We want our own four-axis SCARA arm for the small-parts assembly cells we deliver, about 500 a year. It needs 650 mm reach, 330 mm stroke and a 6 kg payload. Rated speeds are 420 deg/s at the shoulder, 720 deg/s at the elbow, 2,280 mm/s up and down and 2,400 deg/s in roll. The shoulder should swing at least 135 degrees each way, the elbow 130, the tool one full turn. Tools have up to 0.1 kg m2 about their own axis. The bare tip has to get 20 mm below the mounting face and rise to 260 mm above it. Repeatability is 0.02 mm. Hoses snag in these cells, so all cables and air lines must run inside the arm.

It bolts to our existing benches: four M10 on a 150 mm square, plus two 6 mm dowels 110 mm apart on the front bolt line. There's 950 mm under the guard roof. Two people carry it in, so 32 kg at most. Our grippers clamp on a 20 mm round shaft, 30 mm of it free, with a flat and a 90 degree cone seat 15 mm from the tip, and want a 12 mm hole through it for their lines. The customer also needs a 9-pole and a 15-pole D-sub and two 6 mm and two 4 mm air lines, from the base to the outer arm. A separate cabinet feeds it with 200 V, 1.25 kVA. It has to start without homing, hold its load when power fails, and be earthed to IEC 60204-1. The cells are dry and indoors.

We're machine builders with our own machine shop. We can't cut gears or wind motors here, and two fitters build every arm on the bench, so plan it in units they can finish and test separately.

# The design

**What the stretched arm asks**

The worst pose is straight out with 6 kg at 650 mm. I allow 8 kg for the first link, 10 kg for the second with its centre 90 mm past the elbow, and 0.7 kg for the tool shaft. The shoulder then sees 6.7 × 9.81 × 0.65 + 10 × 9.81 × 0.49 + 8 × 9.81 × 0.2 = about 107 N m of tilt and about 5.8 kg m² of inertia. At 420 deg/s (7.33 rad/s) that is 155 J, which the hard stops must absorb.

I split the reach into 400 and 250 mm. Equal links of 325 mm would leave a smaller dead circle round the base (182 mm against 232 mm at full fold), but the payload's inertia at the fast elbow would rise from 0.38 to 0.63 kg m².

**A hole through each joint**

The internal lines decide the joints. An ordinary servomotor under the reducer blocks the axis. One standing beside it needs a belt and room that the elbow lacks, since the roll motor's case stands only 7 mm from the joint motor's flange. So I buy frameless motors, 70 mm and 400 W, and build each round a hollow C45 shaft with a 25 mm bore. A fixed stainless tube, 23 mm inside, keeps the spinning shaft off the cables.

A planetary gearbox with one arcminute of play would move the tip 0.19 mm, nearly ten times the repeatability. I take strain wave reducers with crossed roller bearings instead, size 25 at 80:1 and size 20 at 50:1. The shoulder motor runs at 70 × 80 = 5,600 rpm and the elbow's at 120 × 50 = 6,000 rpm, its limit; 80:1 there would need 9,600. The motor's spinning parts add about 0.00023 × 80² = 1.5 kg m² to the arm's 5.8, so the shoulder's peak of 178 N m gives 178 / 7.3 = 24 rad/s² and full speed takes 0.30 s.

The wave generators have no floating coupling, so fits must centre them. The seats that matter are cut in one set-up, yet mean plays still add up to 0.024 mm. Turning the rotor while the motor's screws are tightened takes out 0.01 of that.

Fifteen lines make a bundle 18.5 mm across. Inside the first link it lies in one loose turn, clipped at its middle, so each joint twists about 600 mm: 152 / 0.6 = 253 degrees a metre, for cable rated at 360. Their plugs are 12 mm across and pass the tubes one after another, so the harness is made and tested on the bench.

**Stopping 155 J**

A steel striker meets a urethane buffer at either end of an arc-shaped block, 1.5 degrees past the range. Crushing a buffer by 12 mm means 155 / 0.012 = 13 kN on average; I estimate 26 kN at the peak and size for 40, because the motor's spinning parts add roughly 0.5 × 0.00023 × 586² = 40 J through the reducer, and a motor still driving adds 178 × 0.012 / 0.071 = 30 J. In proportion, 225 J gives 38 kN, too near 40 for an estimate, so the buffer's force has to be measured before release. Screws alone would shear, so steel feet and bosses bear on aluminium: 40,000 / (32 × 8) = 156 MPa in the link's wall and 40,000 / (14 × 11) = 260 MPa in the seat's pocket. In bearing, these alloys yield at about 240 and 340 MPa.

**One shaft for lift and roll**

A screw standing beside a plain shaft needs a yoke that travels 330 mm above the link, and a cover taller than that. A 20 mm ball screw spline does both jobs through two rotating nuts, under a cover 235 mm high. Its 14 mm bore takes tool lines. The length follows: 30 mm for the tool, two 10 mm collars, 142 mm over nuts and bumpers, 330 mm stroke and 13 mm spare make 535 mm.

With a 40 mm lead the screw nut turns at 3,420 rpm. Rolling at full speed can add 400, and the 36:54 belt brings the motor to 5,730 rpm of its 6,000. A 20 mm lead would need over 10,000. The 200 W motor gives 0.64 × 1.5 × 2π / 0.04 × 0.85 = 128 N continuously, against 66 N of weight.

Roll needs 12.4:1. In one stage, a 60-tooth wheel would want a five-tooth pinion, so there are two: 22 to 82 and 18 to 60 teeth. At 11 N m the last belt pulls 11 / 0.0287 = 384 N, and 600 is allowed.

Locking the screw nut doesn't hold the load, because the shaft can still turn and screw itself down with 66 × 0.04 / 2π = 0.42 N m. Both motors therefore have brakes. The roll brake holds 0.32 × 12.4 = 4 N m at the shaft, and the lift brake 1.3 × 1.5 × 157 = 306 N.

**Three bodies, three ways to make them**

The first link is a straight hollow beam, so I have it extruded in 6063-T6, 124 × 62 mm, and mill the joints. The closed section resists the twist when the second link stands sideways, and the harness lies inside. An open channel would be easier to wire but much softer in twist. At 515 mm each, a year takes 258 m of profile. Openings opposite each joint let a driver reach the eight M6 screws.

The pedestal and second-link frame have pockets, pads and bores, so they are sand cast in A356 and milled. The frame from solid would start as a 6 kg block. Cover and belt tray are moulded in ABS, 2.5 and 2 mm thick, with draft and all openings along the mould's travel. Round pieces are turned, many from 6061-T6, and sheet-metal ones laser cut.

**Building and opening it**

The fitters finish each joint motor as a unit, then join reducer, seat and motor. The shoulder drive drops into the pedestal and the first link bolts on. The second link is built separately: elbow drive, spline nut, roll belts, lift motor, then the shaft with its screw nut, which never leaves it. Two dowels set the upper nut over the lower. The harness goes in last, before covers and caps.

For service, the connector plate comes 200 mm off its seat on a cable loop, which gives access to the encoders' backup cell. The cover lifts off over the shaft while the lamp hangs on 0.6 m of coiled lead. In the cell the shaft must first go right down: with it only 115 mm below its top position, the cover needs a lift of 340 mm, which would bring its top to 392 + 235 + 340 = 967 mm, above the guard roof.

**Against the brief**

- Reach 650 mm, stroke 330 mm: met.
- Payload 6 kg: the drives carry it. The tilt ratings of both reducers' bearings (107 N m at the shoulder, at rest) must be confirmed with the supplier, once the tilt that full speed adds is worked out.
- Shoulder and elbow speeds: the motors reach them, the elbow's with no reserve, but they are missed with 6 kg on the lowered shaft. Stretched out with both joints at full speed, the payload pulls 6 × (0.4 × 7.33² + 0.25 × 19.9²) = 720 N sideways and would bend the shaft by 720 × 395³ / (3 × 206,000 × 5,970) = 12 mm, so the controller slows the joints there. The buyer must say whether full speed with the shaft raised is enough.
- Lift speed: met. If rotating parts double the lift's moving mass, it still reaches full speed in about 0.11 m.
- Roll speed: missed with the heaviest tool. 11 / 0.1 = 110 rad/s² reaches about 2,130 deg/s halfway through two turns. Tools up to about 0.075 kg m² reach 2,400. A larger motor has no room beside the elbow's, so the buyer must say whether that will do.
- Swing: met, 152 and 147.5 degrees each way, and one turn in roll. Roll has no hard stop, so tool lines depend on the controller's limit.
- Tip height: met, 31 mm below to 299 mm above the mounting face.
- Repeatability 0.02 mm: to be tested.
- Lines inside, D-subs and air: met from the base to the outer arm's panel; lines inside are missed beyond it. From there, lines through the tool shaft need an open loop above it, because its top sinks 85 mm into the cover. Lines could snag there, so a removable hood must enclose the loop and the shaft's travel, yet leave the lamp in sight and the brake release button in reach; the lines' bend has to be tried in the 950 − 834 = 116 mm under the roof.
- Bench holes, dowels and gripper end: met, with a 14 mm bore.
- Headroom: met without the hood, 834 mm with the shaft up. With it, the height stays open until the tool lines' bend has been tried.
- Mass: open until the finished arm is weighed. It is 28 kg, and even 2.5 m of bundle at 4 kg a litre adds only 2.7 kg. That leaves 1.3 kg for the hood and the shaft clamp.
- Supply: to be tested. The motors' rated outputs total 1,100 W, which at 85 % efficiency draws about 1,300 W, so 1.25 kVA is enough only while they don't all give rated power at once. The controller caps their combined draw at 1.25 kVA, which may lengthen cycles.
- Start without homing: met by multi-turn absolute encoders and the backup cell.
- Power failure: both brakes hold a resting load with margin; closing time is to be tested. A 0.1 kg m² tool caught at 37 rad/s turns on for 0.1 × 37² / (2 × 4) = 17 rad and screws the shaft 110 mm along, so the amplifiers must brake the roll motor too.
- Earthing: one uncut green-and-yellow wire, drawn plain green, to the pedestal and each link, each end on its own terminal; continuity is to be tested.
- Separate units: met; both drives, the second link and the harness are finished apart and have plugs for their tests.
- Dry indoor cells: met without seals against water.

Weak spots remain. If any of the three belts tears, the load comes down past the brakes. That stays open until a spring-applied clamp on the shaft itself is designed in. At 20 mm wide the last roll belt would have only 4 % in hand, so it is 30 mm wide: 400 × 30 / 20 = 600 N allowed, 56 % above its pull. That takes pulleys as wide and a belt tray 33 mm deep. The wave generators' runout must be agreed with the reducer's supplier. A full-speed crash costs a buffer and perhaps the reducer: the stop acts only 71 mm from the joint, so the reducer's bearing takes most of the force sideways, up to 38 kN. Its static rating must be checked against that before release; if it is lower, the stop has to move outward. The crash also puts about 26 kN × 71 mm = 1.85 kN m into the foot, where the motor's share of the blow cancels out. Two foot bolts on one diagonal would take 8.7 kN each without the dowels' help, so all four holes are filled: 1,850 / (4 × 0.106) = 4.4 kN each. At a friction of 0.15 that needs 29 kN of clamping a bolt, still to be confirmed for button heads.

The hood and the shaft clamp aren't in the model that follows yet; they and the buyer's answers on both speeds hold up its release. The power cap and the slower joints are programmed before the first loaded run.

design.py (build123d, millimetres) builds the pieces and their assembly, and ends with product, the parts list, where each made piece names the folder of its shop programs. Its other words: bodies: what moves as one, the first standing still; joins: how the copies of a body hold; joints: a tree, each at 0 in the pose drawn; couples: gears, screws, belts and cables; cables: drawn only; order: each copy with the way it comes from, and how far; show: about six seconds of the product at work; stands: false if it is held, hung or bolted down; mounted: what a wall, door or bench holds; yearly: how many are made in a year; spec: the ratings, loads, sizes and flows of such a product; drives: what moves each axis; tools: tool points with their payload; unit: two parts of one bought reducer or screw; tolerances: datums, sizes and fits that matter, by piece. Part 1 of 5:

FILE: design.py
"""Four-axis SCARA robot: 650 mm reach, 330 mm stroke, 6 kg payload, with all cables inside."""
import functools
import math
from types import SimpleNamespace as Sizes

from build123d import *


# ---------------------------------------------------------------- axes
LINK_1, LINK_2, STROKE = 400, 250, 330
SHOULDER_SWEEP, ELBOW_SWEEP, ROLL_SWEEP = 152, 147.5, 360
SHOULDER_POSE, ELBOW_POSE, DROP = 59, -56, 115  # from the front, from straight, from fully raised
LINK_1_Z, LINK_2_Z, TIP_Z = 346.5, 392, 299  # middle of the first link, underside of the second, raised tip

# ---------------------------------------------------------------- fits and screws
PLAY, CLOSE_PLAY = 0.03, 0.01  # taken off a pilot; off one that centres a wave generator in its circular spline
LEAD_IN, WASHER_T = 0.5, 0.8
EDGE_BREAK = 0.3  # milled along the castings' cut edges, and too small to be drawn
LUG_T, SPRING_WASHER_T, SERRATED_WASHER_T = 0.8, 1, 0.5  # an earth point's stack, drawn tight
PITCH = {3: 0.5, 4: 0.7, 5: 0.8, 6: 1, 8: 1.25, 10: 1.5, 32: 1.5}  # M32 is the glands' fine thread
CORE = {3: 2.5, 4: 3.3, 5: 4.2, 6: 5, 8: 6.8, 10: 8.5, 32: 30.5}
THREAD = {3: 7, 4: 8}  # usual depth of a blind thread
CLEAR = {3: 3.4, 4: 4.5, 5: 5.5, 6: 6.6, 8: 9, 10: 11}
COUNTERBORE = {3: 6.5, 4: 8, 5: 10, 6: 10.5, 8: 14}
COUNTERSINK = {3: 6.72, 4: 8.96, 6: 13.44}  # ISO 10642
HEAD = {3: (5.5, 2.5), 4: (7, 3), 5: (8.5, 4), 6: (10, 5), 8: (13, 6), 10: (16, 8)}  # head and key, ISO 4762
BUTTON_HEAD = {3: (5.7, 2), 4: (7.6, 2.5), 6: (10.5, 4), 10: (17.5, 6)}  # ISO 7380
CLINCH_NUT = Sizes(hole=5.4, shank=0.9, d=7.9, h=2)  # M4
NUT = {3: (5.5, 2.4), 4: (7, 3.2), 12: (15, 3), 14: (17, 3), 22: (27, 5), 25: (30, 3.5)}  # across flats and high: ISO 4032, then panel nuts


def ring(circle, count, first=0):
    """Places on a bolt circle."""
    turns = [math.radians(first + 360 * k / count) for k in range(count)]
    return [(circle / 2 * math.cos(t), circle / 2 * math.sin(t)) for t in turns]


def corners(x, y, middle=0):
    return [(middle + i * x, j * y) for i in (-1, 1) for j in (-1, 1)]


def both_sides(*places):
    return [(x, side * y) for x, y in places for side in (-1, 1)]


# ---------------------------------------------------------------- pedestal: the rear box points to +x
FOOT, FOOT_H, FOOT_R, FOOT_PAD_Z, FOOT_PAD_X, FOOT_PAD_RUNOUT = 180, 20, 14, 17, 58, 6
FOOT_PAD_L, FOOT_PAD_Y = 44, 64  # an ISO 7089 M10 washer lies flat
FOOT_HOLES, FOOT_BOLT_L = corners(75, 75), 30  # M10
FOOT_DOWELS, FOOT_DOWEL_D = both_sides((-75, 55)), 6
NOTCH_W, NOTCH_H, NOTCH_IN, NOTCH_R = 32, 6, 8, 4
COLUMN_D, COLUMN_H, COLUMN_WALL, COLUMN_BORE, COLUMN_RIM, COLUMN_BLEND = 160, 287.5, 8, 128, 19.5, 5
BOX_W, BOX_X, BOX_Z, BOX_SILL = 130, 127, 6, 22
BOX_SEAT_X, BOX_SEAT_TOP = 125, 190  # face for the connector plate
BOX_WINDOW, BOX_WINDOW_Z = (96, 148), 105
EYE_HOLES = both_sides((95, 28))  # M8, plugged
CAST_DRAFT, EARTH_BOSS, EARTH_BOSS_SIZE, BOSS_STOCK = 1, (95, 39, 50), 16, 2
FLOOR_PLATE_D, FLOOR_PLATE_T, FLOOR_RECESS_D, FLOOR_RECESS = 155, 1.5, 156, 4.5
FLOOR_SCREWS = ring(142, 4, 45)
RATING_H, RATING_T, RATING_Z, RATING_ANGLE = 90, 1, 95, 35
RATING_SCREWS = corners(31, 40)  # degrees from the front, height from the plate's middle
PLATE_SIZE, PLATE_T = (122, 164), 2  # connector plate: x is across, y is up
PLATE_SCREWS = [(x, y) for x in (-55, 55) for y in (-74, 0, 74)]
RECEPTACLES, RECEPTACLE_D = [(-22, -48), (22, -48)], 25  # power, signal
PLATE_DSUBS = {9: (-24, -2), 15: (-24, 18)}
PLATE_FITTINGS = [(10, -2), (34, -2), (10, 19), (34, 19)]
CELL_AT, CELL_D, CELL_L, CELL_SCREW = (0, -21), 14.5, 50, (0, -35.5)
# One stud for each earth wire, and the way that its terminal points
PLATE_EARTHS = {"inlet": (-40, -67, 0), "pedestal": (40, -67, 180), "first link": (-38, -23, 270), "second link": (38, -23, 270)}
STUD_L, CLIP_BAND = 10, 0.8
CLIP_T = 2 * CLIP_BAND  # both ends of a P-clip's band lie under its nut
CELL_CLIP = Sizes(bore=14, wall=2, reach=CELL_AT[1] - CELL_SCREW[1], width=10, screw=4)  # closes 0.5 under the cell's size
JUNCTION_BOARD, JUNCTION_AT, JUNCTION_HOLES = (90, 34), (0, 48), corners(41, 13)
JUNCTION_SOCKETS = {"signal": (-16, -9), "cell": (26, -9), "S": (-27, 9), "L": (-9, 9), "U": (9, 9), "R": (27, 9)}
BOARD_T, BOARD_POST, BOARD_HOLE, STANDOFF_D = 1.6, 8, 3.2, 4.2

# ---------------------------------------------------------------- joint drives
# Heights run from the face on the first link toward the motor. Reducers: hat type strain wave units, sizes 25 and 20.
SHOULDER = Sizes(name="Shoulder", size=25, ratio=80, screw=4, ring_d=110, ring_circle=102, ring_top=37, race_d=89, spline_d=85,
                 spline_circle=77, spline_top=51, flex_d=62, flange_d=125, flange_h=9.5, o_ring=88, pilot=64, room_d=119, grams=1300)
ELBOW = Sizes(name="Elbow", size=20, ratio=50, screw=3, ring_d=90, ring_circle=84, ring_top=34, race_d=73, spline_d=70,
              spline_circle=62, spline_top=46, flex_d=50, flange_d=116, flange_h=14, o_ring=71, pilot=52, room_d=100, grams=750)
RING_SCREWS, SPLINE_SCREWS, SPLINE_HEAD_Z = 12, 16, 57
FLANGE_T, FLANGE_LIP, FLANGE_FACE_D, FLANGE_PILOT_D, FLANGE_PILOT_H, FLANGE_BORE = 17, 1.5, 100, 40, 5, 32
FLANGE_BOLTS, FLANGE_DOWEL, DOWEL_D, DOWEL_L = ring(54, 8, 22.5), (-42, 0), 5, 12
HAT_T, CORD, GROOVE_W, GROOVE_H = 3, 2, 2.7, 1.5
FLANGE_SEAL, FLANGE_SEAL_Z, MOTOR_SEAL, MOTOR_SEAL_Z = (28, 40, 7), 9, (35, 45, 7), 58
SEAL_RAMP, SEAL_RAMP_ANGLE, SEAL_TRACK_TOP = 2.5, 20, 26  # the lead-in of DIN 3760 starts so much under the track's diameter
WAVE_BORE, WAVE_HUB_D, WAVE_HUB, WAVE_SCREW_Z, WAVE_SCREW_TURNS = 29, 42, (37, 56), 52.5, (0, 90)
WAVE_CIRCLIP = Sizes(seat=27.6, free=34.4, t=1.5, groove=1.6)  # DIN 471 29 x 1.5
MOTOR_FACE, ADAPTER_D, ADAPTER_NOSE, ADAPTER_GROOVE_Z, ADAPTER_TOP = 63, 96, 56, 58, 73
MOTOR_BOLTS, MOTOR_TIES = ring(87, 4, 45), ring(87, 2, 90)
# The front bearing locates the rotor both ways: the retainer clamps its outer ring; sleeve, wave generator and circlip back its inner one.
MOTOR_BEARING, FRONT_BEARING_Z, REAR_BEARING_Z, RING_SHOULDER_D = (30, 42, 7), 69, 133, 38.5  # 6806
RETAINER_D, RETAINER_T, RETAINER_SCREWS, RETAINER_Z = 62, 2, ring(52, 4), FRONT_BEARING_Z + MOTOR_BEARING[2]
ADAPTER_PILOT_TOP = RETAINER_Z - 0.1
ROTOR_SHAFT_D, ROTOR_SHAFT_BORE, ROTOR_SEAT_D, ROTOR_COLLAR, ROTOR_SHAFT_ENDS, ROTOR_FLAT = 30, 25, 33, (36, 4), (7, 167), 0.5
STATOR_D, STATOR_BORE, ROTOR_D, STACK, END_TURNS = 70, 43, 42, (90, 120), 8
HOUSING_D, HOUSING_FLANGE_TOP, HOUSING_TOP, HOUSING_PILOT_D, ENCODER_Z = 78, 81, 144, 60, 146
ENCODER_D, ENCODER_H, ENCODER_SCREWS, ENCODER_SET_Z, ENCODER_ARM, ENCODER_TURN = 56, 15, ring(48, 2, 90), 18, (11.4, 10), 25
CAP_TOP, CAP_T, CAP_BOSS_D, CAP_BOSS_TOP, CAP_SCREWS, CAP_NOTCH = 174, 5, 42, 187, ring(69, 3, 60), (12, 12.5)
SOCKET_SEAT_X, SOCKET_Z, SOCKET_SCREWS, SOCKET_FLANGE_T, SOCKET_BODY, LEAD_HOLE = 37.4, 128.5, [(-7.5, 10.5), (7.5, 10.5)], 2.5, 14, 8
PLUG_R, PLUG_D, PLUG_L, BARREL_D, BARREL_L = 49, 12, 30, 9, 10  # straight plugs, slim enough to pass the guard tubes
TUBE_D, TUBE_BORE, TUBE_L, TUBE_SEAT_TOP = 24, 23, 178, 175
GLAND_D, GLAND_STUD, GLAND_THREAD, GLAND_ACROSS, GLAND_H, BUSH_D, BUSH_Z = 32, 8, 9, 36, 24, 27, (10, 22)
HARNESS_GRIP = 18  # bore of the bushes and the clip, round a bundle of 18.5
GUIDE_SEAT_Z, WAVE_WASHER_H = 3, 2
SEAT_TOP, SEAT_RIM, SEAT_SINK, SEAT_CIRCLE = 10.5, 18, 9, 142
SEAT_BOLTS = [*ring(SEAT_CIRCLE, 4)[1:], *both_sides(ring(SEAT_CIRCLE, 1, 32)[0])]  # two stand beside the stop block
SEAT_THREAD, MOTOR_THREAD, HOUSING_THREAD, FLANGE_THREAD, RING_THREAD = 13, 8.2, 6.5, 10, {4: 6.5, 3: 9}  # depths
ROTOR_FLAT_L, DOWEL_DEPTH, DOWEL_ROOM = 6, 8, 5

# ---------------------------------------------------------------- hard stops
# A round striker meets a buffer at each end of a horn, which is an arc about the joint. Each stop bears 40 kN: a crash at full speed (155 J at the
# shoulder, 48 J at the elbow) crushes a buffer by 12 mm with some 26 kN at the peak. Steel feet, sunk into the aluminium, take the blow at 260 MPa or less.
SHOULDER_STOP, ELBOW_STOP = Sizes(r=71, sweep=SHOULDER_SWEEP, horn_h=9, striker_h=9), Sizes(r=67, sweep=ELBOW_SWEEP, horn_h=13, striker_h=10)
STOP_W, STOP_PLAY, STRIKER_D, OVERRUN = 14, 0.2, 16, 1.5  # the overrun: degrees from the end of the range to the buffer
BUFFER_R, BUFFER_T, BUFFER_H, BUFFER_CUP = 69, 15, 9, 2.5
STOP_FOOT_H, STOP_TOES, STRIKER_FOOT, STRIKER_SCREWS, STRIKER_SINK = 11, 12, (20, 54), both_sides((0, 17)), 6.5  # the toes: degrees from the horn's middle
STOP_BOSS_D, STOP_PLATE, STOP_PLATE_T, STOP_PLATE_SCREWS = 32, (36, 63), 8, both_sides((0, 25))  # through and behind a wall of the first link

# ---------------------------------------------------------------- first link
BEAM_W, BEAM_H, BEAM_TOP_W, BEAM_R, BEAM_DECK, BEAM_SIDE = 124, 62, 113, 8, 8, 5.5
BEAM_REAR, BEAM_FRONT, SKIM, SKIM_D = 63, 52, 0.5, 101
END_CAP_T, END_CAP_R, END_SCREWS = 8, 5, [(-47, 21.5), (47, 21.5), (-39, -20), (39, -20)]
LID_L, LID_W, LID_T, LID_CORNER, LID_R, LID_SHIFT, LID_SCREWS = 123, 80, 6, 10, 4, 10, corners(45, 30)
END_HEAD_Z, LID_HEAD_Z = 3.6, 2.7
WINDOW_L, WINDOW_W, END_THREAD = 108, 66, 10
# The harness lies in one loose turn inside the link, and one clip holds the middle of that turn; its bracket reaches back toward the lid
BRACKET_X, BRACKET_Y, BRACKET_H, BRACKET_T, BRACKET_STUD_Z = (95, 208), (10, 28), 17, 2, 10
BRACKET_SCREWS, BEAM_EARTH = [(105, 17), (180, 17)], (-24, 24)
EARTH_RELIEF_D, EARTH_RELIEF_DEPTH = 5, 2  # room in the shoulder's output flange for the tip of the first link's earth screw
HARNESS_CLIP, HARNESS_CLIP_X = Sizes(bore=HARNESS_GRIP, wall=2.5, reach=18, width=13, screw=4), LINK_1 / 2

# ---------------------------------------------------------------- second link: x from the elbow to the shaft, z from its underside
NOSE_R, TAIL_X, TAIL_R, FLANK_R = 52, -41, 59, 2060
COVER_WALL, SKIRT_H, SKIRT_DRAFT, HOOD_INSET, HOOD_DRAFT, HOOD_R = 2.5, 63, 2, 4.7, 3, 12
COVER_CORNER, SKIRT_R = COVER_WALL / 2, 2
CROWN = [(298, 48), (293.5, 76), (276, 118), (260, 142), (248, 154.5), (223, 172.5), (195, 186), (158, 200), (108, 215.5), (58, 228),
         (23, 233.5), (-8, 234.5), (-38, 232), (-62, 220), (-79, 198), (-89, 170), (-98, 135)]
CHANNELS, CHANNEL_R, CHANNEL_DRAFT, CHANNEL_BLEND = both_sides((39, 51), (206, 46)), 12, 1.5, 3
TURRET_D, TURRET_TOP, TURRET_STEP, TURRET_LEDGE, TURRET_BLEND = 51, 197, 181, 0.8, 4
TURRET_MOUTH = 41  # lets the stop collar pass
LAMP_X, LAMP_Z, LAMP_BOSS_D, LAMP_BLEND, LAMP_D = 178, 201, 39, 4, 22
PANEL_X, PANEL_Z, PANEL_SLOPE, PANEL_SIZE, PANEL_T, PANEL_SCREWS = 105.5, 223.5, 9, (101, 69), 1.5, corners(46.5, 27)
PANEL_FITTINGS, PANEL_BUTTON = [(30, -17.5), (16, -1), (11, 19), (-9, 19)], (31, 14)  # white 6, black 6, white 4, black 4
PANEL_DSUBS = {9: (-6, -9), 15: (-27, -4)}
FITTING_TUBES, FITTING_THREAD, BUTTON_D = (6, 6, 4, 4), {6: 14, 4: 12}, 12
DSUB = {9: Sizes(flange=30.8, holes=25, shell=16.3, body=19.3), 15: Sizes(flange=39.2, holes=33.3, shell=24.7, body=27.5)}  # IEC 60807-3
DSUB_BODY_W, DSUB_FLANGE_T, JACK_STUD = 10.7, 1, 6
BRIDGE_SIZE, BRIDGE_T, BRIDGE_WINDOW, BRIDGE_FOOT_Z, BRIDGE_FOOT_X, BRIDGE_FOOT_Y = (100, 68), 1.5, (82, 55.5), 168, (64, 156), 44.5
BRIDGE_POSTS, BRIDGE_LEG_X = both_sides((70, 40), (150, 40)), (-42, 47)
LEAD_CLIP, LEAD_CLIP_AT = Sizes(bore=8.2, wall=1.8, reach=10, width=10, screw=3), (103, 182)  # its screw, on the bridge's left leg
USER_PLUG_Z, USER_PLUG_REACH, USER_PLUG_TURN, USER_SOCKET_L, TIE = 130, 10.05, 154, 28, (3.6, 1)  # beside the rear posts
LAMP_PLUG_Z, LAMP_PLUG_TURN = 92, -8  # beside the left front post
LAMP_COIL = Sizes(r=10, y=18, top=169, foot=133, turns=9.9)  # 0.6 m of coiled lead lets the cover rise clear of the shaft
FRAME_GAP, FRAME_H, FRAME_WALL, FRAME_FLOOR, FRAME_DECK_D, FRAME_RIB, FRAME_CORNER = 3.7, 48, 5.5, 10, 108, 11, 3
POST_THREAD, STRIKER_PAD_L, STRIKER_PAD_Z, SPOT_FACE_D, PAD_STOCK = 11.5, 48, 23, 66, 2
FRAME_WINDOW, FRAME_WINDOW_X, NOSE_SCREW_X, FRAME_EARTH = (44, 32), 122, 293, (-50, 42)
BRAKE_BOARD, BRAKE_BOARD_X, BRAKE_BOARD_HOLES = (30, 58), -67, [(0, -25), (0, 25)]
BRAKE_SOCKETS = {"inlet": (-9, -13), "lift brake": (9, -14), "roll brake": (9, -4), "lamp": (9, 14), "button": (-9, 14)}
TRAY_WALL, TRAY_H, TRAY_DEEP, TRAY_NOSE_R, TRAY_REAR_X, TRAY_REAR_W = 2, 11.5, 33, 35.5, 91, 62
TRAY_CORNER, TRAY_EDGE_R = TRAY_WALL / 2, 2.5
TRAY_SCREWS, TRAY_BOSS_D, SCALLOP_R = both_sides((120, 34.5), (247, 38)), 11, 4.4
SUMP_X, SUMP_R, BOWL_R, BOWL_FOOT_R, BOWL_CHAMFER = (184, 236), (15.5, 29.6), 36, 31, 5
COVER_HEAD_Z, TRAY_HEAD_Z = FRAME_H + 3, -3  # seats of the screws
NUT_HOUSING_D, NUT_HOUSING_BORE, NUT_HOUSING_H, NUT_HOUSING_SCREWS = 59, 45, 7, ring(53, 3)

# ---------------------------------------------------------------- shaft and its two nuts
SHAFT_D, SHAFT_BORE, SHAFT_L, LEAD, HELIX_FROM, HELIX_TURNS = 20, 14, 535, 40, 122, 10
TOOL_L, TOOL_SEAT_Z, SHAFT_TURN = 30, 15, 200
TIP_PLUG_D, TIP_PLUG_H, TIP_PLUG_L = 16, 3.5, 8  # closes the bore until tool lines go through it
COLLAR_D, COLLAR_H, COLLAR_SLIT, COLLAR_SCREW_R, COLLAR_HEAD_Y = 38, 10, 1.5, 14, 4
COLLAR_RING, COLLAR_RECESS = Sizes(seat=19, free=22.4, t=1.2, groove=1.3), (23, 3.2)  # backs the upper collar
BUMPER = (22, 38, 10)  # a urethane washer at each end of the stroke
NUT_D, NUT_FLANGE_D, NUT_FLANGE_T, NUT_RING_H, NUT_SCREWS = 48, 64, 6, 25, ring(56, 6, 30)  # 20 mm ball screw spline
SPLINE_NUT = Sizes(d=36, z=-28, length=59, screws=ring(30, 4, 45), ring_z=0, web=4)
SCREW_NUT = Sizes(d=39.5, z=45, length=45, screws=ring(31, 4, 45), ring_z=61, web=6)
NUT_PLATE_T, NUT_PLATE_SINK, NUT_PLATE_ARCH, NUT_PLATE_CORNERS = 10, 6.5, 61, [(-34, 24), (-26.5, 42.5), (9, 42.5), (34, 16)]
NUT_PLATE_SCREWS, NUT_PLATE_DOWELS, NUT_DOWEL, NUT_DOWEL_DEPTH = both_sides((-22, 37), (4, 37)), both_sides((-9, 37)), (4, 12), 7
NUT_PLATE_SLOT = (5, 4.05)  # takes the second dowel, whatever its distance from the first

# ---------------------------------------------------------------- belt drives (3GT, 3 mm pitch)
BELT_PITCH, BELT_BACK, PITCH_LINE = 3, 1.3, 0.38
GROOVE = Sizes(depth=1.14, root=0.85, flank=1.52, shift=0.61, tip=0.25)  # the 3GT form: its radii, and the shift of the flanks' centres


def belt(small, large, teeth, width, z):
    """A belt stage; its centre distance follows from the belt's length."""
    straight = (teeth - (small + large) / 2) * BELT_PITCH
    step = (large - small) * BELT_PITCH / math.pi
    centres = round((straight + math.sqrt(straight ** 2 - 2 * step ** 2)) / 4, 1)
    return Sizes(small=small, large=large, length=teeth * BELT_PITCH, width=width, z=z, centres=centres)


# At peak torque the nut belt pulls 384 N of the 600 that its width allows, and the roll belt 90 N, 13.5 from its motor's flange.
LIFT_BELT, ROLL_BELT, NUT_BELT = belt(36, 54, 127, 12, 47.5), belt(22, 82, 127, 9, 34), belt(18, 60, 85, 30, -27.5)
LIFT_X, IDLER_X = LINK_2 - LIFT_BELT.centres, LINK_2 - NUT_BELT.centres
ROLL_X = IDLER_X - ROLL_BELT.centres
BELT_ROOM = 2  # milled into the frame all round both roll belts
LIFT_MOTOR = Sizes(side=60, length=78, flange=6.5, pilot=50, pilot_h=3, shaft=14, journal=17, shaft_l=30, holes=ring(70, 4, 45), z=81)
ROLL_MOTOR = Sizes(side=40, length=102, flange=5, pilot=30, pilot_h=2.5, shaft=8, journal=8, shaft_l=25, holes=ring(46, 2, 45), z=52)
MOTOR_PLATE_T, ROLL_PLATE_T, SLOT_TRAVEL, TENSION_L = 3, ROLL_MOTOR.z - FRAME_H, 4, 20
LIFT_POSTS, LIFT_PLATE_SIZE, TAB_X, TAB_W, TAB_H, TAB_SCREW_Z = corners(14, 40, -6), (60, 96), -37, 12, 17, -10
ROLL_PLATE_SCREWS, ROLL_PLATE_SIZE, ROLL_HUB_D, ROLL_SET_Z, ROLL_FLAT, ROLL_FLAT_TURNS = [(0, -28), (0, 28)], (40, 68), 16, 29.7, 0.5, (0, 90)
LIFT_POST_ACROSS, LIFT_SHOULDER, LIFT_BOSS_D, END_WASHER, END_THREAD_L = 8, 4, 22, (5.5, 18, 2), 12  # DIN 440
BRAKE_D, BRAKE_H, BRAKE_FLANGE_T, BRAKE_HUB, BRAKE_HUB_H = 56, 16, 3, 19, 9
IDLER_BEARING, IDLER_BEARING_Z, IDLER_SHOULDER_D, IDLER_LAND_D = (12, 32, 10), (5, 29), 17, 27  # 6201
IDLER_PAD_Z, IDLER_D, IDLER_FLANGE_D, IDLER_FLANGE_TOP, IDLER_ENDS, IDLER_SCREWS = 12, 38, 62, 19.5, (3.5, 42), corners(6, 25)
WHEEL_WEB_TOP, WHEEL_BOSS_D, WHEEL_TOP, WHEEL_CUP = 45.5, 22, 55, (40, 42.8)
PULLEY_COUNTERBORE, RELIEF_D, RELIEF_W, IDLER_STUD = 7.5, 7.7, 3, 10
PINION_BORE, PINION_FLANGE_D, LOWER_FLANGE_T = 8, 22, 2.2
# DIN 6885 A: width, length, height of the middle, and from the axis to the keyway's floor in the shaft and to its roof in the hub
PINION_KEY, WHEEL_KEY, LIFT_KEY = [Sizes(w=w, length=length, z=z, floor=floor, roof=roof) for w, length, z, floor, roof in
                                   ((2, 14, -8, 2.8, 5), (4, 10, 45.5, 3.5, 7.8), (5, 22, 64, 4, 9.3))]


# ================================================================ helpers
UP = (Align.CENTER, Align.CENTER, Align.MIN)
DOWN = (Align.CENTER, Align.CENTER, Align.MAX)


def tan(degrees):
    return math.tan(math.radians(degrees))


def at(places, z=0):
    return [(x, y, z) for x, y in places]


def shifted(places, x):
    return [(x + a, b) for a, b in places]


def from_below(places, z=0):
    return [Location((x, y, z), (180, 0, 0)) for x, y in places]


def chamfered(profile):
    """The (radius, z) corners of a turned profile given as (diameter, z) or (diameter, z, chamfer)."""
    plain = [Vector(p[0] / 2, p[1]) for p in profile]
    points = []
    for k, (p, given) in enumerate(zip(plain, profile)):
        neighbours = (plain[k - 1], plain[(k + 1) % len(plain)])
        points += [p + (n - p).normalized() * given[2] for n in neighbours] if len(given) > 2 else [p]
    return [(p.X, p.Y) for p in points]


def half_section(profile):
    return Face(Wire.make_polygon([(r, 0, z) for r, z in chamfered(profile)]))


def sleeve(bore, d, z0, z1):
    return [(bore, z0), (d, z0), (d, z1), (bore, z1)]


def turned(profile):
    with BuildPart() as piece:
        revolve(half_section(profile), Axis.Z)
    return piece.part


def drill_depth(size, depth):
    return depth + 2 * PITCH[size]


class TappedHole(BasePartObject):
    """A metric thread down from the surface; a blind one is drilled two pitches deeper."""

    def __init__(self, size, depth, blind=True):
        bottom, core = -drill_depth(size, depth), CORE[size]
        tail = [(core, -depth), (core, bottom), (0, bottom - core / 2 * tan(20))] if blind else [(0, -depth)]
        super().__init__(Solid.revolve(half_section([(0, 0), (size, 0), (size, -depth), *tail]), 360, Axis.Z), mode=Mode.SUBTRACT)


def two_circles(x0, r0, x1, r1, z=0):
    """The outline round two circles on the x axis."""
    lean = (r0 - r1) / (x1 - x0)
    a, b = [(x + r * lean, r * math.sqrt(1 - lean ** 2)) for x, r in ((x0, r0), (x1, r1))]
    with BuildSketch(Plane.XY.offset(z)) as outline:
        with BuildLine():
            ThreePointArc(a, (x0 - r0, 0), (a[0], -a[1]))
            Line((a[0], -a[1]), (b[0], -b[1]))
            ThreePointArc((b[0], -b[1]), (x1 + r1, 0), b)
            Line(b, a)
        make_face()
    return outline.sketch


def hexagon(across, z=0):
    with BuildSketch(Plane.XY.offset(z)) as outline:
        RegularPolygon(across / 2, 6, major_radius=False)
    return outline.sketch


def bend_section(centre, radius, thickness, start):
    """A quarter bend in section, counterclockwise from the angle start."""
    arcs = [Edge.make_circle(r, Plane(origin=centre), start, start + 90) for r in (radius, radius + thickness)]
    return Face(Wire([*arcs, *(Edge.make_line(arcs[0] @ k, arcs[1] @ k) for k in (0, 1))]))


# ================================================================ pedestal
def pedestal_room():
    """What the sand core leaves: the column's bore and the rear box."""
    top = COLUMN_H - COLUMN_RIM
    with BuildPart() as room:
        with BuildSketch(Plane.XZ):
            with Locations((0, FOOT_H)):
                Rectangle(BOX_SEAT_X - COLUMN_WALL, COLUMN_H - COLUMN_WALL - FOOT_H, align=Align.MIN)
        extrude(amount=BOX_W / 2 - COLUMN_WALL, both=True, taper=CAST_DRAFT)
        fillet([e for e in room.edges() if abs(e.center().Y) > 1], 4)
        with Locations((0, 0, top)):
            Cylinder(COLUMN_D / 2, COLUMN_RIM, align=UP, mode=Mode.SUBTRACT)
        inside = COLUMN_D - 2 * COLUMN_WALL
        revolve(half_section([(0, FOOT_H - 1), (inside, FOOT_H - 1, 4), (inside, top + 1, 4), (0, top + 1)]), Axis.Z)
        x, y, z = EARTH_BOSS
        with Locations((x + BOSS_STOCK, y - EARTH_BOSS_SIZE / 2 + 1, z)):  # stands off the side wall, behind the window
            Box(EARTH_BOSS_SIZE, BOX_W / 4, EARTH_BOSS_SIZE - 2, align=(Align.MAX, Align.MIN, Align.CENTER), mode=Mode.SUBTRACT)
        fillet(room.edges(Select.LAST).filter_by(lambda edge: abs(edge.center().Z - z) < EARTH_BOSS_SIZE), 2)
    return room.part


def pedestal_window(reach=20):
    with BuildPart() as window:
        with BuildSketch(Plane.YZ.offset(BOX_SEAT_X - 2 * COLUMN_WALL)):
            with Locations((0, BOX_WINDOW_Z)):
                RectangleRounded(*BOX_WINDOW, 8)
        extrude(amount=2 * COLUMN_WALL + reach)
    return window.part


def pedestal_outside(stock=0):
    """The casting's outside, parted at y = 0, with stock on the faces that are milled."""
    lean = FOOT / 2 * tan(CAST_DRAFT) / 2
    with BuildPart() as outside:
        with BuildSketch(Plane.XZ):
            Polygon((-FOOT / 2 - lean, -stock - 2), (FOOT / 2 + lean, -stock - 2), (FOOT / 2 + lean, FOOT_H + lean), (-FOOT / 2 - lean, FOOT_H + lean), align=None)
        extrude(amount=FOOT / 2, both=True, taper=CAST_DRAFT)
        fillet([e for e in outside.edges().filter_by(Axis.Z, tolerance=3) if abs(e.center().Y) > 1], FOOT_R)
        fillet([e for e in outside.edges() if e.center().Z > FOOT_H - 2 and abs(e.center().Y) > 1], 2)
        with BuildSketch(Plane.XZ):
            r = COLUMN_D / 2
            with BuildLine():
                Polyline((r, FOOT_H + COLUMN_BLEND), (r, COLUMN_H + stock + 2), (0, COLUMN_H + stock + 2), (0, FOOT_H - 2), (r + COLUMN_BLEND, FOOT_H - 2))
                TangentArc((r, FOOT_H + COLUMN_BLEND), (r + COLUMN_BLEND, FOOT_H - 2), tangent=(0, -1))
            make_face()
        revolve(axis=Axis.Z)
        for x, z0, z1, half in ((0, BOX_Z + 2, COLUMN_H + stock + 2, BOX_W / 2), (FOOT / 2 - FOOT_R, BOX_Z, BOX_SILL, BOX_W / 2 + 2)):  # the box and its sill
            with BuildSketch(Plane.XZ):
                with Locations((x, z0)):
                    Rectangle(BOX_X + stock + 2 - x, z1 - z0, align=Align.MIN)
            extrude(amount=half, both=True, taper=CAST_DRAFT)
    return outside.part


def column_bore():
    return [(FLOOR_RECESS_D, 0), (FLOOR_RECESS_D, FLOOR_RECESS), (COLUMN_BORE, FLOOR_RECESS), (COLUMN_BORE, COLUMN_H - LEAD_IN), (COLUMN_BORE + 2 * LEAD_IN, COLUMN_H)]


def rating_screw_places(out=0):
    return [Rot(0, 0, 180 + angle) * Pos(COLUMN_D / 2 + out, 0, RATING_Z + z) * Rot(0, 90, 0) for angle, z in RATING_SCREWS]


CONNECTOR_PLANE = Plane.YZ.offset(BOX_SEAT_X).shift_origin((BOX_SEAT_X, 0, BOX_WINDOW_Z))
EARTH_PLANE = Plane.YZ.offset(EARTH_BOSS[0]).shift_origin(EARTH_BOSS)


def make_pedestal():
    with BuildPart() as pedestal:
        add(pedestal_outside())
        split(bisect_by=Plane.XY)
        split(bisect_by=Plane.XY.offset(COLUMN_H), keep=Keep.BOTTOM)
        split(bisect_by=Plane.YZ.offset(BOX_X), keep=Keep.BOTTOM)
        with Locations((BOX_SEAT_X, 0, 0)):
            Box(10, FOOT, BOX_SEAT_TOP, align=(Align.MIN, Align.CENTER, Align.MIN), mode=Mode.SUBTRACT)
        add([pedestal_room(), pedestal_window()], mode=Mode.SUBTRACT)
        revolve(half_section([(0, 0), *column_bore(), (0, COLUMN_H)]), Axis.Z, mode=Mode.SUBTRACT)
        for side in (-1, 1):  # seats for the four bolts
            with BuildSketch(Plane.XZ.offset(side * FOOT_PAD_Y)):
                with Locations(*[(end * (FOOT_PAD_X + FOOT_PAD_L / 2), FOOT_PAD_Z + FOOT_PAD_RUNOUT) for end in (-1, 1)]):
                    SlotOverall(FOOT_PAD_L, 2 * FOOT_PAD_RUNOUT)
            extrude(amount=side * 30, mode=Mode.SUBTRACT)
        with BuildSketch():
            with PolarLocations(FOOT / 2, 3, 90, 270):
                RectangleRounded(2 * NOTCH_IN, NOTCH_W, NOTCH_R)
        extrude(amount=NOTCH_H, mode=Mode.SUBTRACT)
        with Locations(*from_below(FOOT_HOLES)):
            Hole(CLEAR[10] / 2, FOOT_H + 2)
        with Locations(*from_below(FOOT_DOWELS)):
            Hole(FOOT_DOWEL_D / 2, FOOT_H + 2)
        with Locations(*from_below(FLOOR_SCREWS, FLOOR_RECESS)):
            TappedHole(4, THREAD[4])
        with Locations(*at(SEAT_BOLTS, COLUMN_H)):
            TappedHole(8, SEAT_THREAD)
        with Locations(*at(EYE_HOLES, COLUMN_H)):
            TappedHole(8, COLUMN_WALL + 2, blind=False)
        with Locations(*[CONNECTOR_PLANE.location * Pos(x, y) for x, y in PLATE_SCREWS]):
            TappedHole(4, COLUMN_WALL + 3, blind=False)
        with Locations(*rating_screw_places()):
            TappedHole(3, COLUMN_WALL + 1, blind=False)
        with BuildSketch(EARTH_PLANE):
            with Locations((-EARTH_BOSS_SIZE / 2, 0)):
                SlotCenterToCenter(EARTH_BOSS_SIZE, EARTH_BOSS_SIZE)
        extrude(amount=BOSS_STOCK, mode=Mode.SUBTRACT)
        with Locations(EARTH_PLANE):
            TappedHole(4, THREAD[4] + 1)
    return pedestal.part


def make_floor_plate():
    with BuildPart() as plate:
        Cylinder(FLOOR_PLATE_D / 2, FLOOR_PLATE_T, align=UP)
        with Locations(*FLOOR_SCREWS):
            Hole(CLEAR[4] / 2)
    return plate.part


def make_rating_plate():
    with BuildPart() as plate:
        with BuildSketch(Plane.XZ.rotated((0, 0, 180 - RATING_ANGLE))):
            with Locations((COLUMN_D / 2 + RATING_T / 2, 0)):
                Rectangle(RATING_T, RATING_H)
        revolve(axis=Axis.Z, revolution_arc=2 * RATING_ANGLE)
        with Locations(*[Pos(0, 0, -RATING_Z) * place for place in rating_screw_places(RATING_T)]):
            Hole(CLEAR[3] / 2, 3)
    return plate.part


def dsub_cutout(pins):
    with BuildSketch() as cutout:
        RectangleRounded(DSUB[pins].body + 0.6, DSUB_BODY_W + 0.6, 2)
        SlotCenterToCenter(DSUB[pins].holes, CLEAR[3])
    return cutout.sketch


def dsub_screws(pins):
    return ring(DSUB[pins].holes, 2)


PLATE_STUDS = [CELL_SCREW, *((x, y) for x, y, _ in PLATE_EARTHS.values())]
PLATE_STANDOFFS = [(JUNCTION_AT[0] + x, JUNCTION_AT[1] + y) for x, y in JUNCTION_HOLES]


def make_connector_plate():
    with BuildPart() as plate:
        with BuildSketch():
            RectangleRounded(*PLATE_SIZE, 3)
            with Locations(*PLATE_SCREWS):
                Circle(CLEAR[4] / 2, mode=Mode.SUBTRACT)
            with Locations(*RECEPTACLES):
                Circle(RECEPTACLE_D / 2 + 0.2, mode=Mode.SUBTRACT)
            for tube, place in zip(FITTING_TUBES, PLATE_FITTINGS):
                with Locations(place):
                    Circle(FITTING_THREAD[tube] / 2 + 0.2, mode=Mode.SUBTRACT)
            for pins, place in PLATE_DSUBS.items():
                with Locations(place):
                    add(dsub_cutout(pins), mode=Mode.SUBTRACT)
        extrude(amount=PLATE_T)
        with Locations(*PLATE_STUDS):
            Hole(4 / 2)
        with Locations(*PLATE_STANDOFFS):
            Hole(STANDOFF_D / 2)
    return plate.part


def bare_board(size, holes):
    with BuildPart() as board:
        with BuildSketch():
            Rectangle(*size)
            with Locations(*holes):
                Circle(BOARD_HOLE / 2, mode=Mode.SUBTRACT)
        extrude(amount=BOARD_T)
    return board.part


def make_junction_board():
    return bare_board(JUNCTION_BOARD, JUNCTION_HOLES)


def make_brake_board():
    return bare_board(BRAKE_BOARD, BRAKE_BOARD_HOLES)


# ================================================================ joint drives
def ring_screws(gear):
    return ring(gear.ring_circle, RING_SCREWS, 180 / RING_SCREWS)


def spline_screws(gear):
    return ring(gear.spline_circle, SPLINE_SCREWS, 180 / SPLINE_SCREWS)


def ring_room_top(gear):
    return gear.ring_top + gear.screw + 2


def reducer_room(gear, start):
    """The stepped bore that takes a reducer and its motor, from the height start to the motor's face."""
    step = ring_room_top(gear)
    return [(gear.room_d, start, LEAD_IN), (gear.room_d, step), (gear.spline_d, step, LEAD_IN), (gear.spline_d, gear.spline_top),
            (gear.pilot, gear.spline_top), (gear.pilot, MOTOR_FACE, 1)]


def seat_profile():
    under = SEAT_TOP + SEAT_RIM
    return [*reducer_room(SHOULDER, SEAT_TOP), (COLUMN_BORE - 2 * PLAY, MOTOR_FACE, 1), (COLUMN_BORE - 2 * PLAY, under), (COLUMN_D, under, LEAD_IN), (COLUMN_D, SEAT_TOP, 1)]


def stop_foot_outline(width):
    """The foot of the shoulder's stop block, an arc about the joint, with its middle at the origin."""
    with BuildSketch() as outline:
        SlotArc(Edge.make_circle(SHOULDER_STOP.r, Plane((-SHOULDER_STOP.r, 0, 0)), -STOP_TOES, STOP_TOES), width)
    return outline.sketch


SEAT_STOP_SCREWS, STOP_FLOOR = both_sides(*ring(2 * SHOULDER_STOP.r, 1, STOP_TOES)), SEAT_TOP + STOP_FOOT_H


def make_shoulder_seat():
    with BuildPart() as seat:
        revolve(half_section(seat_profile()), Axis.Z)
        with Locations(*from_below(SEAT_BOLTS, SEAT_TOP)):
            CounterBoreHole(CLEAR[8] / 2, COUNTERBORE[8] / 2, SEAT_SINK, SEAT_RIM)
        extrude(Pos(SHOULDER_STOP.r, 0, SEAT_TOP) * stop_foot_outline(STOP_W + STOP_PLAY), STOP_FOOT_H, dir=(0, 0, 1), mode=Mode.SUBTRACT)
        with Locations(*at(SEAT_STOP_SCREWS, SEAT_TOP + SEAT_RIM)):
            CounterSinkHole(CLEAR[6] / 2, COUNTERSINK[6] / 2, SEAT_RIM, 90)
        with Locations(*at(spline_screws(SHOULDER), MOTOR_FACE)):
            CounterBoreHole(CLEAR[4] / 2, COUNTERBORE[4] / 2, MOTOR_FACE - SPLINE_HEAD_Z, MOTOR_FACE - SHOULDER.spline_top)
        with Locations(*at(MOTOR_BOLTS, MOTOR_FACE)):
            TappedHole(4, MOTOR_THREAD)
    return seat.part


def output_flange_profile(gear):
    lip, top, pilot = gear.ring_d + 6, FLANGE_T + FLANGE_LIP, FLANGE_PILOT_D - PLAY
    return [(FLANGE_BORE, -FLANGE_PILOT_H, LEAD_IN), (pilot, -FLANGE_PILOT_H, LEAD_IN), (pilot, 0), (FLANGE_FACE_D, 0), (FLANGE_FACE_D, 1),
            (gear.flange_d, 1, LEAD_IN), (gear.flange_d, gear.flange_h, LEAD_IN), (lip, gear.flange_h), (lip, top, LEAD_IN), (gear.ring_d, top, LEAD_IN),
            (gear.ring_d, FLANGE_T), (FLANGE_SEAL[1], FLANGE_T, 1), (FLANGE_SEAL[1], GUIDE_SEAT_Z), (FLANGE_BORE, GUIDE_SEAT_Z)]


def output_flange(gear):
    with BuildPart() as flange:
        revolve(half_section(output_flange_profile(gear)), Axis.Z)
        revolve(half_section(sleeve(gear.o_ring + CORD - GROOVE_W, gear.o_ring + CORD + GROOVE_W, FLANGE_T - GROOVE_H, FLANGE_T)), Axis.Z, mode=Mode.SUBTRACT)
        with Locations(*at(ring_screws(gear), FLANGE_T)):
            TappedHole(gear.screw, RING_THREAD[gear.screw])
        with Locations(*from_below(FLANGE_BOLTS)):
            TappedHole(6, FLANGE_THREAD)
        with Locations(*from_below([FLANGE_DOWEL])):
            Hole(DOWEL_D / 2, DOWEL_DEPTH)
    return flange.part


EARTH_RELIEF = (BEAM_EARTH[0], -BEAM_EARTH[1])  # the flange lies upside down under the link


def make_shoulder_output_flange():
    with BuildPart() as flange:
        add(output_flange(SHOULDER))
        with Locations(*from_below([EARTH_RELIEF])):
            Hole(EARTH_RELIEF_D / 2, EARTH_RELIEF_DEPTH)
    return flange.part


def make_elbow_output_flange():
    return output_flange(ELBOW)


def motor_adapter_profile(gear):
    nose, pilot, groove, seal_top = gear.pilot - CLOSE_PLAY, STATOR_D - CLOSE_PLAY, ADAPTER_GROOVE_Z, MOTOR_SEAL_Z + MOTOR_SEAL[2]
    return [(MOTOR_SEAL[1], ADAPTER_NOSE, LEAD_IN), (nose, ADAPTER_NOSE, LEAD_IN), (nose, groove), (gear.pilot - 2 * GROOVE_H, groove), (gear.pilot - 2 * GROOVE_H, groove + GROOVE_W),
            (nose, groove + GROOVE_W), (nose, MOTOR_FACE), (ADAPTER_D, MOTOR_FACE, LEAD_IN), (ADAPTER_D, ADAPTER_TOP, LEAD_IN), (pilot, ADAPTER_TOP),
            (pilot, ADAPTER_PILOT_TOP, LEAD_IN), (MOTOR_BEARING[1], ADAPTER_PILOT_TOP, LEAD_IN), (MOTOR_BEARING[1], FRONT_BEARING_Z),
            (RING_SHOULDER_D, FRONT_BEARING_Z), (RING_SHOULDER_D, seal_top), (MOTOR_SEAL[1], seal_top)]


def motor_adapter(gear):
    with BuildPart() as adapter:
        revolve(half_section(motor_adapter_profile(gear)), Axis.Z)
        with Locations(*at(MOTOR_BOLTS, ADAPTER_TOP)):
            Hole(CLEAR[4] / 2)
        with Locations(*at(MOTOR_TIES, ADAPTER_TOP)):
            TappedHole(4, ADAPTER_TOP - MOTOR_FACE, blind=False)
        with Locations(*at(RETAINER_SCREWS, ADAPTER_PILOT_TOP)):
            TappedHole(3, THREAD[3])
    return adapter.part


def make_shoulder_motor_adapter():
    return motor_adapter(SHOULDER)


def make_elbow_motor_adapter():
    return motor_adapter(ELBOW)


def make_bearing_retainer():
    with BuildPart() as retainer:
        with BuildSketch():
            Circle(RETAINER_D / 2)
            Circle(RING_SHOULDER_D / 2, mode=Mode.SUBTRACT)
            with Locations(*RETAINER_SCREWS):
                Circle(CLEAR[3] / 2, mode=Mode.SUBTRACT)
        extrude(amount=RETAINER_T)
    return retainer.part


def motor_housing_profile():
    seat_top, pilot = REAR_BEARING_Z + MOTOR_BEARING[2] + WAVE_WASHER_H, HOUSING_PILOT_D - PLAY
    return [(STATOR_D, ADAPTER_TOP, LEAD_IN), (ADAPTER_D, ADAPTER_TOP, LEAD_IN), (ADAPTER_D, HOUSING_FLANGE_TOP, LEAD_IN), (HOUSING_D, HOUSING_FLANGE_TOP),
            (HOUSING_D, HOUSING_TOP, LEAD_IN), (pilot, HOUSING_TOP), (pilot, ENCODER_Z, LEAD_IN), (37, ENCODER_Z), (37, seat_top), (MOTOR_BEARING[1], seat_top),
            (MOTOR_BEARING[1], REAR_BEARING_Z, LEAD_IN), (STATOR_D - 2, REAR_BEARING_Z), (STATOR_D - 2, STACK[1]), (STATOR_D, STACK[1])]


SOCKET_SEAT = Plane.YZ.offset(SOCKET_SEAT_X).shift_origin((SOCKET_SEAT_X, 0, SOCKET_Z))


def make_motor_housing():
    with BuildPart() as housing:
        revolve(half_section(motor_housing_profile()), Axis.Z)
        with Locations(*at(MOTOR_BOLTS + MOTOR_TIES, HOUSING_FLANGE_TOP)):
            Hole(CLEAR[4] / 2)
        with Locations(*at(CAP_SCREWS, HOUSING_TOP), *at(ENCODER_SCREWS, ENCODER_Z)):
            TappedHole(3, HOUSING_THREAD)
        with Locations((SOCKET_SEAT_X, 0, STACK[1])):  # flat for the socket
            Box(5, HOUSING_D / 2, HOUSING_TOP - STACK[1], align=(Align.MIN, Align.CENTER, Align.MIN), mode=Mode.SUBTRACT)
        with Locations(SOCKET_SEAT):  # the stator's leads come out between its end turns and the end wall
            Hole(LEAD_HOLE / 2, 6)
            with Locations(*SOCKET_SCREWS):
                TappedHole(3, HOUSING_THREAD)
    return housing.part


def encoder_cover_profile(thread=GLAND_D):
    runout = CAP_BOSS_TOP - GLAND_THREAD
    return [(HOUSING_PILOT_D, HOUSING_TOP, LEAD_IN), (HOUSING_D, HOUSING_TOP, LEAD_IN), (HOUSING_D, CAP_TOP, LEAD_IN), (CAP_BOSS_D, CAP_TOP),
            (CAP_BOSS_D, CAP_BOSS_TOP, 1), (GLAND_D + 2 * LEAD_IN, CAP_BOSS_TOP), (thread, CAP_BOSS_TOP - LEAD_IN - (GLAND_D - thread) / 2), (thread, runout),
            (CORE[GLAND_D], runout - LEAD_IN), (CORE[GLAND_D], TUBE_SEAT_TOP), (TUBE_D + 0.05, TUBE_SEAT_TOP), (TUBE_D + 0.05, CAP_TOP - CAP_T, LEAD_IN), (HOUSING_PILOT_D, CAP_TOP - CAP_T)]


def make_encoder_cover():
    with BuildPart() as cover:
        revolve(half_section(encoder_cover_profile()), Axis.Z)
        with Locations(*at(CAP_SCREWS, CAP_TOP)):
            CounterBoreHole(CLEAR[3] / 2, COUNTERBORE[3] / 2, CAP_T)
        with Locations(Pos(0, 0, HOUSING_TOP) * Rot(0, 0, ENCODER_TURN)):  # notch for the encoder's socket
            Box(HOUSING_D, *CAP_NOTCH, align=(Align.MIN, Align.CENTER, Align.MIN), mode=Mode.SUBTRACT)
    return cover.part

def ramp(d0, d1, z):
    """A cone that a seal's lip rides up without folding."""
    return [(d0, z), (d1, z + (d1 - d0) / 2 / tan(SEAL_RAMP_ANGLE))]


def rotor_shaft_profile():
    """It steps up from the seal's track to the wave generator's seat and on to the bearing's, so that no piece touches the track on its way."""
    (start, end), (collar, width), seat, (hub, hub_top), track = ROTOR_SHAFT_ENDS, ROTOR_COLLAR, WAVE_CIRCLIP.seat, WAVE_HUB, FLANGE_SEAL[0]
    groove = [(WAVE_BORE, hub - WAVE_CIRCLIP.groove), (seat, hub - WAVE_CIRCLIP.groove), (seat, hub), (WAVE_BORE, hub)]
    gear_end = [*ramp(track - SEAL_RAMP, track, start), *ramp(track, WAVE_BORE, SEAL_TRACK_TOP), *groove, *ramp(WAVE_BORE, ROTOR_SHAFT_D, hub_top + LEAD_IN)]
    magnet_stop = [(ROTOR_SEAT_D, STACK[0] - width), (collar, STACK[0] - width, 0.3), (collar, STACK[0], 0.3), (ROTOR_SEAT_D, STACK[0])]
    return [(ROTOR_SHAFT_BORE, start), *gear_end, (ROTOR_SHAFT_D, RETAINER_Z), (ROTOR_SEAT_D, RETAINER_Z, 0.3), *magnet_stop,
            (ROTOR_SEAT_D, REAR_BEARING_Z, 0.3), (ROTOR_SHAFT_D, REAR_BEARING_Z), (ROTOR_SHAFT_D, end, 0.8), (ROTOR_SHAFT_BORE, end)]


ROTOR_FLATS = [*((turn, WAVE_BORE, WAVE_SCREW_Z) for turn in WAVE_SCREW_TURNS), (0, ROTOR_SHAFT_D, ENCODER_Z + ENCODER_SET_Z)]


def make_rotor_shaft():
    with BuildPart() as shaft:
        revolve(half_section(rotor_shaft_profile()), Axis.Z)
        with Locations(*[Rot(0, 0, turn) * Pos(d / 2, 0, z) for turn, d, z in ROTOR_FLATS]):  # a flat for each set screw
            Box(2 * ROTOR_FLAT, 20, ROTOR_FLAT_L, mode=Mode.SUBTRACT)
    return shaft.part


def make_guard_tube():
    return turned(sleeve(TUBE_BORE, TUBE_D, 0, TUBE_L))


def cable_guide_profile():
    """Steadies the guard tube and rounds its mouth. Its collar lies between the flange's shoulder and the lip seal."""
    mouth, body, collar, clear = SKIM - BEAM_DECK, FLANGE_BORE - 0.15, FLANGE_SEAL[1] - 0.2, FLANGE_SEAL[0] + 1.5
    return [(29, mouth), (body, mouth, 0.3), (body, GUIDE_SEAT_Z), (collar, GUIDE_SEAT_Z, LEAD_IN), (collar, FLANGE_SEAL_Z, 0.3), (clear, FLANGE_SEAL_Z), (clear, 5.5),
            (TUBE_D + 0.3, 5.5, LEAD_IN), (TUBE_D + 0.3, -0.8), (TUBE_BORE, -0.8), (TUBE_BORE, -2), (24, -4.2), (26.4, -6.3)]


def make_cable_guide():
    return turned(cable_guide_profile())


def stop_sector(r, start, end):
    """A piece of a stop's track between two angles; the joint lies at x = -r."""
    with BuildSketch() as sector:
        with Locations((-r, 0)):
            Circle(r + STOP_W / 2)
            Circle(r - STOP_W / 2, mode=Mode.SUBTRACT)
            Polygon((0, 0), *ring(4 * r, 1, start), *ring(4 * r, 1, end), align=None, mode=Mode.INTERSECT)
    return sector.sketch


def horn_end(stop):
    """Degrees from a horn's middle to each of its ends."""
    return 180 - stop.sweep - OVERRUN - math.degrees((BUFFER_T + STRIKER_D / 2) / stop.r)


def horn_outline(stop):
    return stop_sector(stop.r, -horn_end(stop), horn_end(stop))


STOP_BLOCK_SCREWS = shifted(SEAT_STOP_SCREWS, -SHOULDER_STOP.r)


def make_stop_block():
    """Its foot lies in the seat's pocket; z = 0 is the seat's face."""
    with BuildPart() as block:
        extrude(stop_foot_outline(STOP_W), STOP_FOOT_H, dir=(0, 0, -1))
        extrude(horn_outline(SHOULDER_STOP), SHOULDER_STOP.horn_h, dir=(0, 0, 1))
        with Locations(*STOP_BLOCK_SCREWS):
            TappedHole(6, STOP_FOOT_H, blind=False)
    return block.part


def stop_plate_outline():
    with BuildSketch() as outline:
        RectangleRounded(*STOP_PLATE, 6)
    return outline.sketch


def stop_base():
    """A plate behind the first link's wall, and a boss that fills the hole in that wall; z = 0 is the wall's outside."""
    with BuildPart() as base:
        extrude(Pos(0, 0, -BEAM_DECK) * stop_plate_outline(), STOP_PLATE_T, dir=(0, 0, -1))
        Cylinder((STOP_BOSS_D - STOP_PLAY) / 2, BEAM_DECK, align=DOWN)
        with Locations(*at(STOP_PLATE_SCREWS, -BEAM_DECK)):
            TappedHole(6, STOP_PLATE_T, blind=False)
    return base.part


def make_elbow_stop_block():
    with BuildPart() as block:
        add(stop_base())
        extrude(horn_outline(ELBOW_STOP), ELBOW_STOP.horn_h, dir=(0, 0, 1))
    return block.part


def striker_pin(stop):
    return turned([(0, 0), (STRIKER_D, 0), (STRIKER_D, stop.striker_h, LEAD_IN), (0, stop.striker_h)])


def make_shoulder_striker():
    with BuildPart() as striker:
        add([stop_base(), striker_pin(SHOULDER_STOP)])
    return striker.part


def striker_foot_outline(play=0):
    with BuildSketch() as outline:
        SlotOverall(STRIKER_FOOT[1] - play, STRIKER_FOOT[0] - play, rotation=90)
    return outline.sketch


def make_elbow_striker():
    """Its foot lies in the frame's pocket; z = 0 is the frame's underside."""
    with BuildPart() as striker:
        extrude(striker_foot_outline(STOP_PLAY), STOP_FOOT_H, dir=(0, 0, -1))
        with Locations(*STRIKER_SCREWS):
            CounterBoreHole(CLEAR[6] / 2, COUNTERBORE[6] / 2, STRIKER_SINK)
        add(striker_pin(ELBOW_STOP))
    return striker.part


def make_buffer():
    """Urethane of 64 Shore D. Its flat back is bonded to a horn's end, and its front cups the striker; turned over, it fits the other end."""
    front, striker = [math.degrees((BUFFER_T + reach) / BUFFER_R) for reach in (BUFFER_CUP, STRIKER_D / 2)]
    with BuildPart() as buffer:
        with BuildSketch():
            add(stop_sector(BUFFER_R, 0, front))
            with Locations(*shifted(ring(2 * BUFFER_R, 1, striker), -BUFFER_R)):
                Circle(STRIKER_D / 2, mode=Mode.SUBTRACT)
        extrude(amount=BUFFER_H)
    return buffer.part


def race(gear, outer):
    """The crossed rollers' track; the rollers are drawn as one ring on the inner race."""
    middle, reach, d = (FLANGE_T + HAT_T + gear.ring_top) / 2, gear.size / 8, gear.race_d + 0.04 * outer
    return [(d, middle - reach), (d + 2 * reach, middle), (d, middle + reach)]


def make_bearing_outer_ring(gear):
    z = FLANGE_T + HAT_T
    with BuildPart() as outer:
        revolve(half_section([(gear.race_d + 0.04, z), *race(gear, True), (gear.race_d + 0.04, gear.ring_top), (gear.ring_d, gear.ring_top, LEAD_IN), (gear.ring_d, z)]), Axis.Z)
        with Locations(*at(ring_screws(gear), gear.ring_top)):
            Hole(CLEAR[gear.screw] / 2)
    return outer.part


def make_bearing_inner_ring(gear):
    z, top = FLANGE_T + HAT_T + 1, gear.ring_top + 1
    with BuildPart() as inner:
        revolve(half_section([(gear.flex_d + 4, z), (gear.race_d, z), *race(gear, False), (gear.race_d, top), (gear.flex_d + 4, top)]), Axis.Z)
        with Locations(*at(spline_screws(gear), top)):
            TappedHole(gear.screw, 10)
    return inner.part


def make_circular_spline(gear):
    with BuildPart() as spline:
        d = gear.spline_d - CLOSE_PLAY
        revolve(half_section([(gear.flex_d + 0.1, gear.ring_top + 1), (d, gear.ring_top + 1), (d, gear.spline_top, LEAD_IN), (gear.flex_d + 0.1, gear.spline_top)]), Axis.Z)
        with Locations(*at(spline_screws(gear), gear.spline_top)):
            Hole(CLEAR[gear.screw] / 2)
    return spline.part


def make_flexspline(gear):
    brim, d, top = gear.o_ring - 4, gear.ring_d - PLAY, FLANGE_T + HAT_T
    with BuildPart() as hat:
        revolve(half_section([(brim, FLANGE_T), (d, FLANGE_T), (d, top), (brim, top), (brim, top - 1), (gear.flex_d, top - 1), (gear.flex_d, gear.spline_top - 1),
                              (gear.flex_d - 1.6, gear.spline_top - 1), (gear.flex_d - 1.6, top - 1.8), (brim, top - 1.8)]), Axis.Z)
        with Locations(*at(ring_screws(gear), top)):
            Hole(CLEAR[gear.screw] / 2, HAT_T)
    return hat.part


def make_wave_generator(gear):
    d, z, top, bore = gear.flex_d - 1.7, gear.ring_top + 3, gear.spline_top - 2, WAVE_BORE
    with BuildPart() as cam:
        revolve(half_section(sleeve(bore, WAVE_HUB_D, *WAVE_HUB)), Axis.Z)
        revolve(half_section([(bore, z), (d, z, LEAD_IN), (d, top), (bore, top)]), Axis.Z)
        with Locations(*[Rot(0, 0, turn) * Pos(WAVE_HUB_D / 2, 0, WAVE_SCREW_Z) * Rot(0, 90, 0) for turn in WAVE_SCREW_TURNS]):
            TappedHole(4, 7, blind=False)
    return cam.part


def make_stator():
    (z0, z1), d = STACK, STATOR_D - 0.04
    return turned([(STATOR_BORE, z0), (46, z0), (46, z0 - END_TURNS, 2), (66, z0 - END_TURNS, 2), (66, z0), (d, z0), (d, z1), (66, z1),
                   (66, z1 + END_TURNS, 2), (46, z1 + END_TURNS, 2), (46, z1), (STATOR_BORE, z1)])


def make_rotor():
    return turned(sleeve(ROTOR_SEAT_D + 0.04, ROTOR_D, *STACK))


ENCODER_PLUG = Rot(0, 0, ENCODER_TURN) * Pos(PLUG_R, 0, ENCODER_ARM[1])


def make_encoder_body():
    with BuildPart() as body:
        revolve(half_section([(37, 0), (ENCODER_D, 0), (ENCODER_D, ENCODER_H, 1), (37, ENCODER_H), (37, 10), (43, 10), (43, 5), (37, 5)]), Axis.Z)
        with Locations(ENCODER_PLUG):  # its angled socket reaches out through the cover
            with Locations((PLUG_D / 2, 0, 0)):
                Box(PLUG_R + PLUG_D / 2 - ENCODER_D / 2 + 2, *ENCODER_ARM, align=(Align.MAX, Align.CENTER, Align.MAX))
            Cylinder(BARREL_D / 2, BARREL_L, align=UP)
        with Locations(*at(ENCODER_SCREWS, ENCODER_H)):
            Hole(CLEAR[3] / 2)
    return body.part


def make_encoder_disc():
    """Its hub stands on the rear bearing's inner ring."""
    bore, foot, top = ROTOR_SHAFT_D + 0.02, REAR_BEARING_Z + MOTOR_BEARING[2] - ENCODER_Z, ENCODER_SET_Z + 3
    with BuildPart() as disc:
        revolve(half_section([(bore, foot), (ROTOR_SEAT_D, foot), (ROTOR_SEAT_D, 1), (36, 1), (36, 6.5), (42, 6.5), (42, 8.5), (36, 8.5), (36, top), (bore, top)]), Axis.Z)
        with Locations(Pos(18, 0, ENCODER_SET_Z) * Rot(0, 90, 0)):
            TappedHole(3, 4, blind=False)
    return disc.part
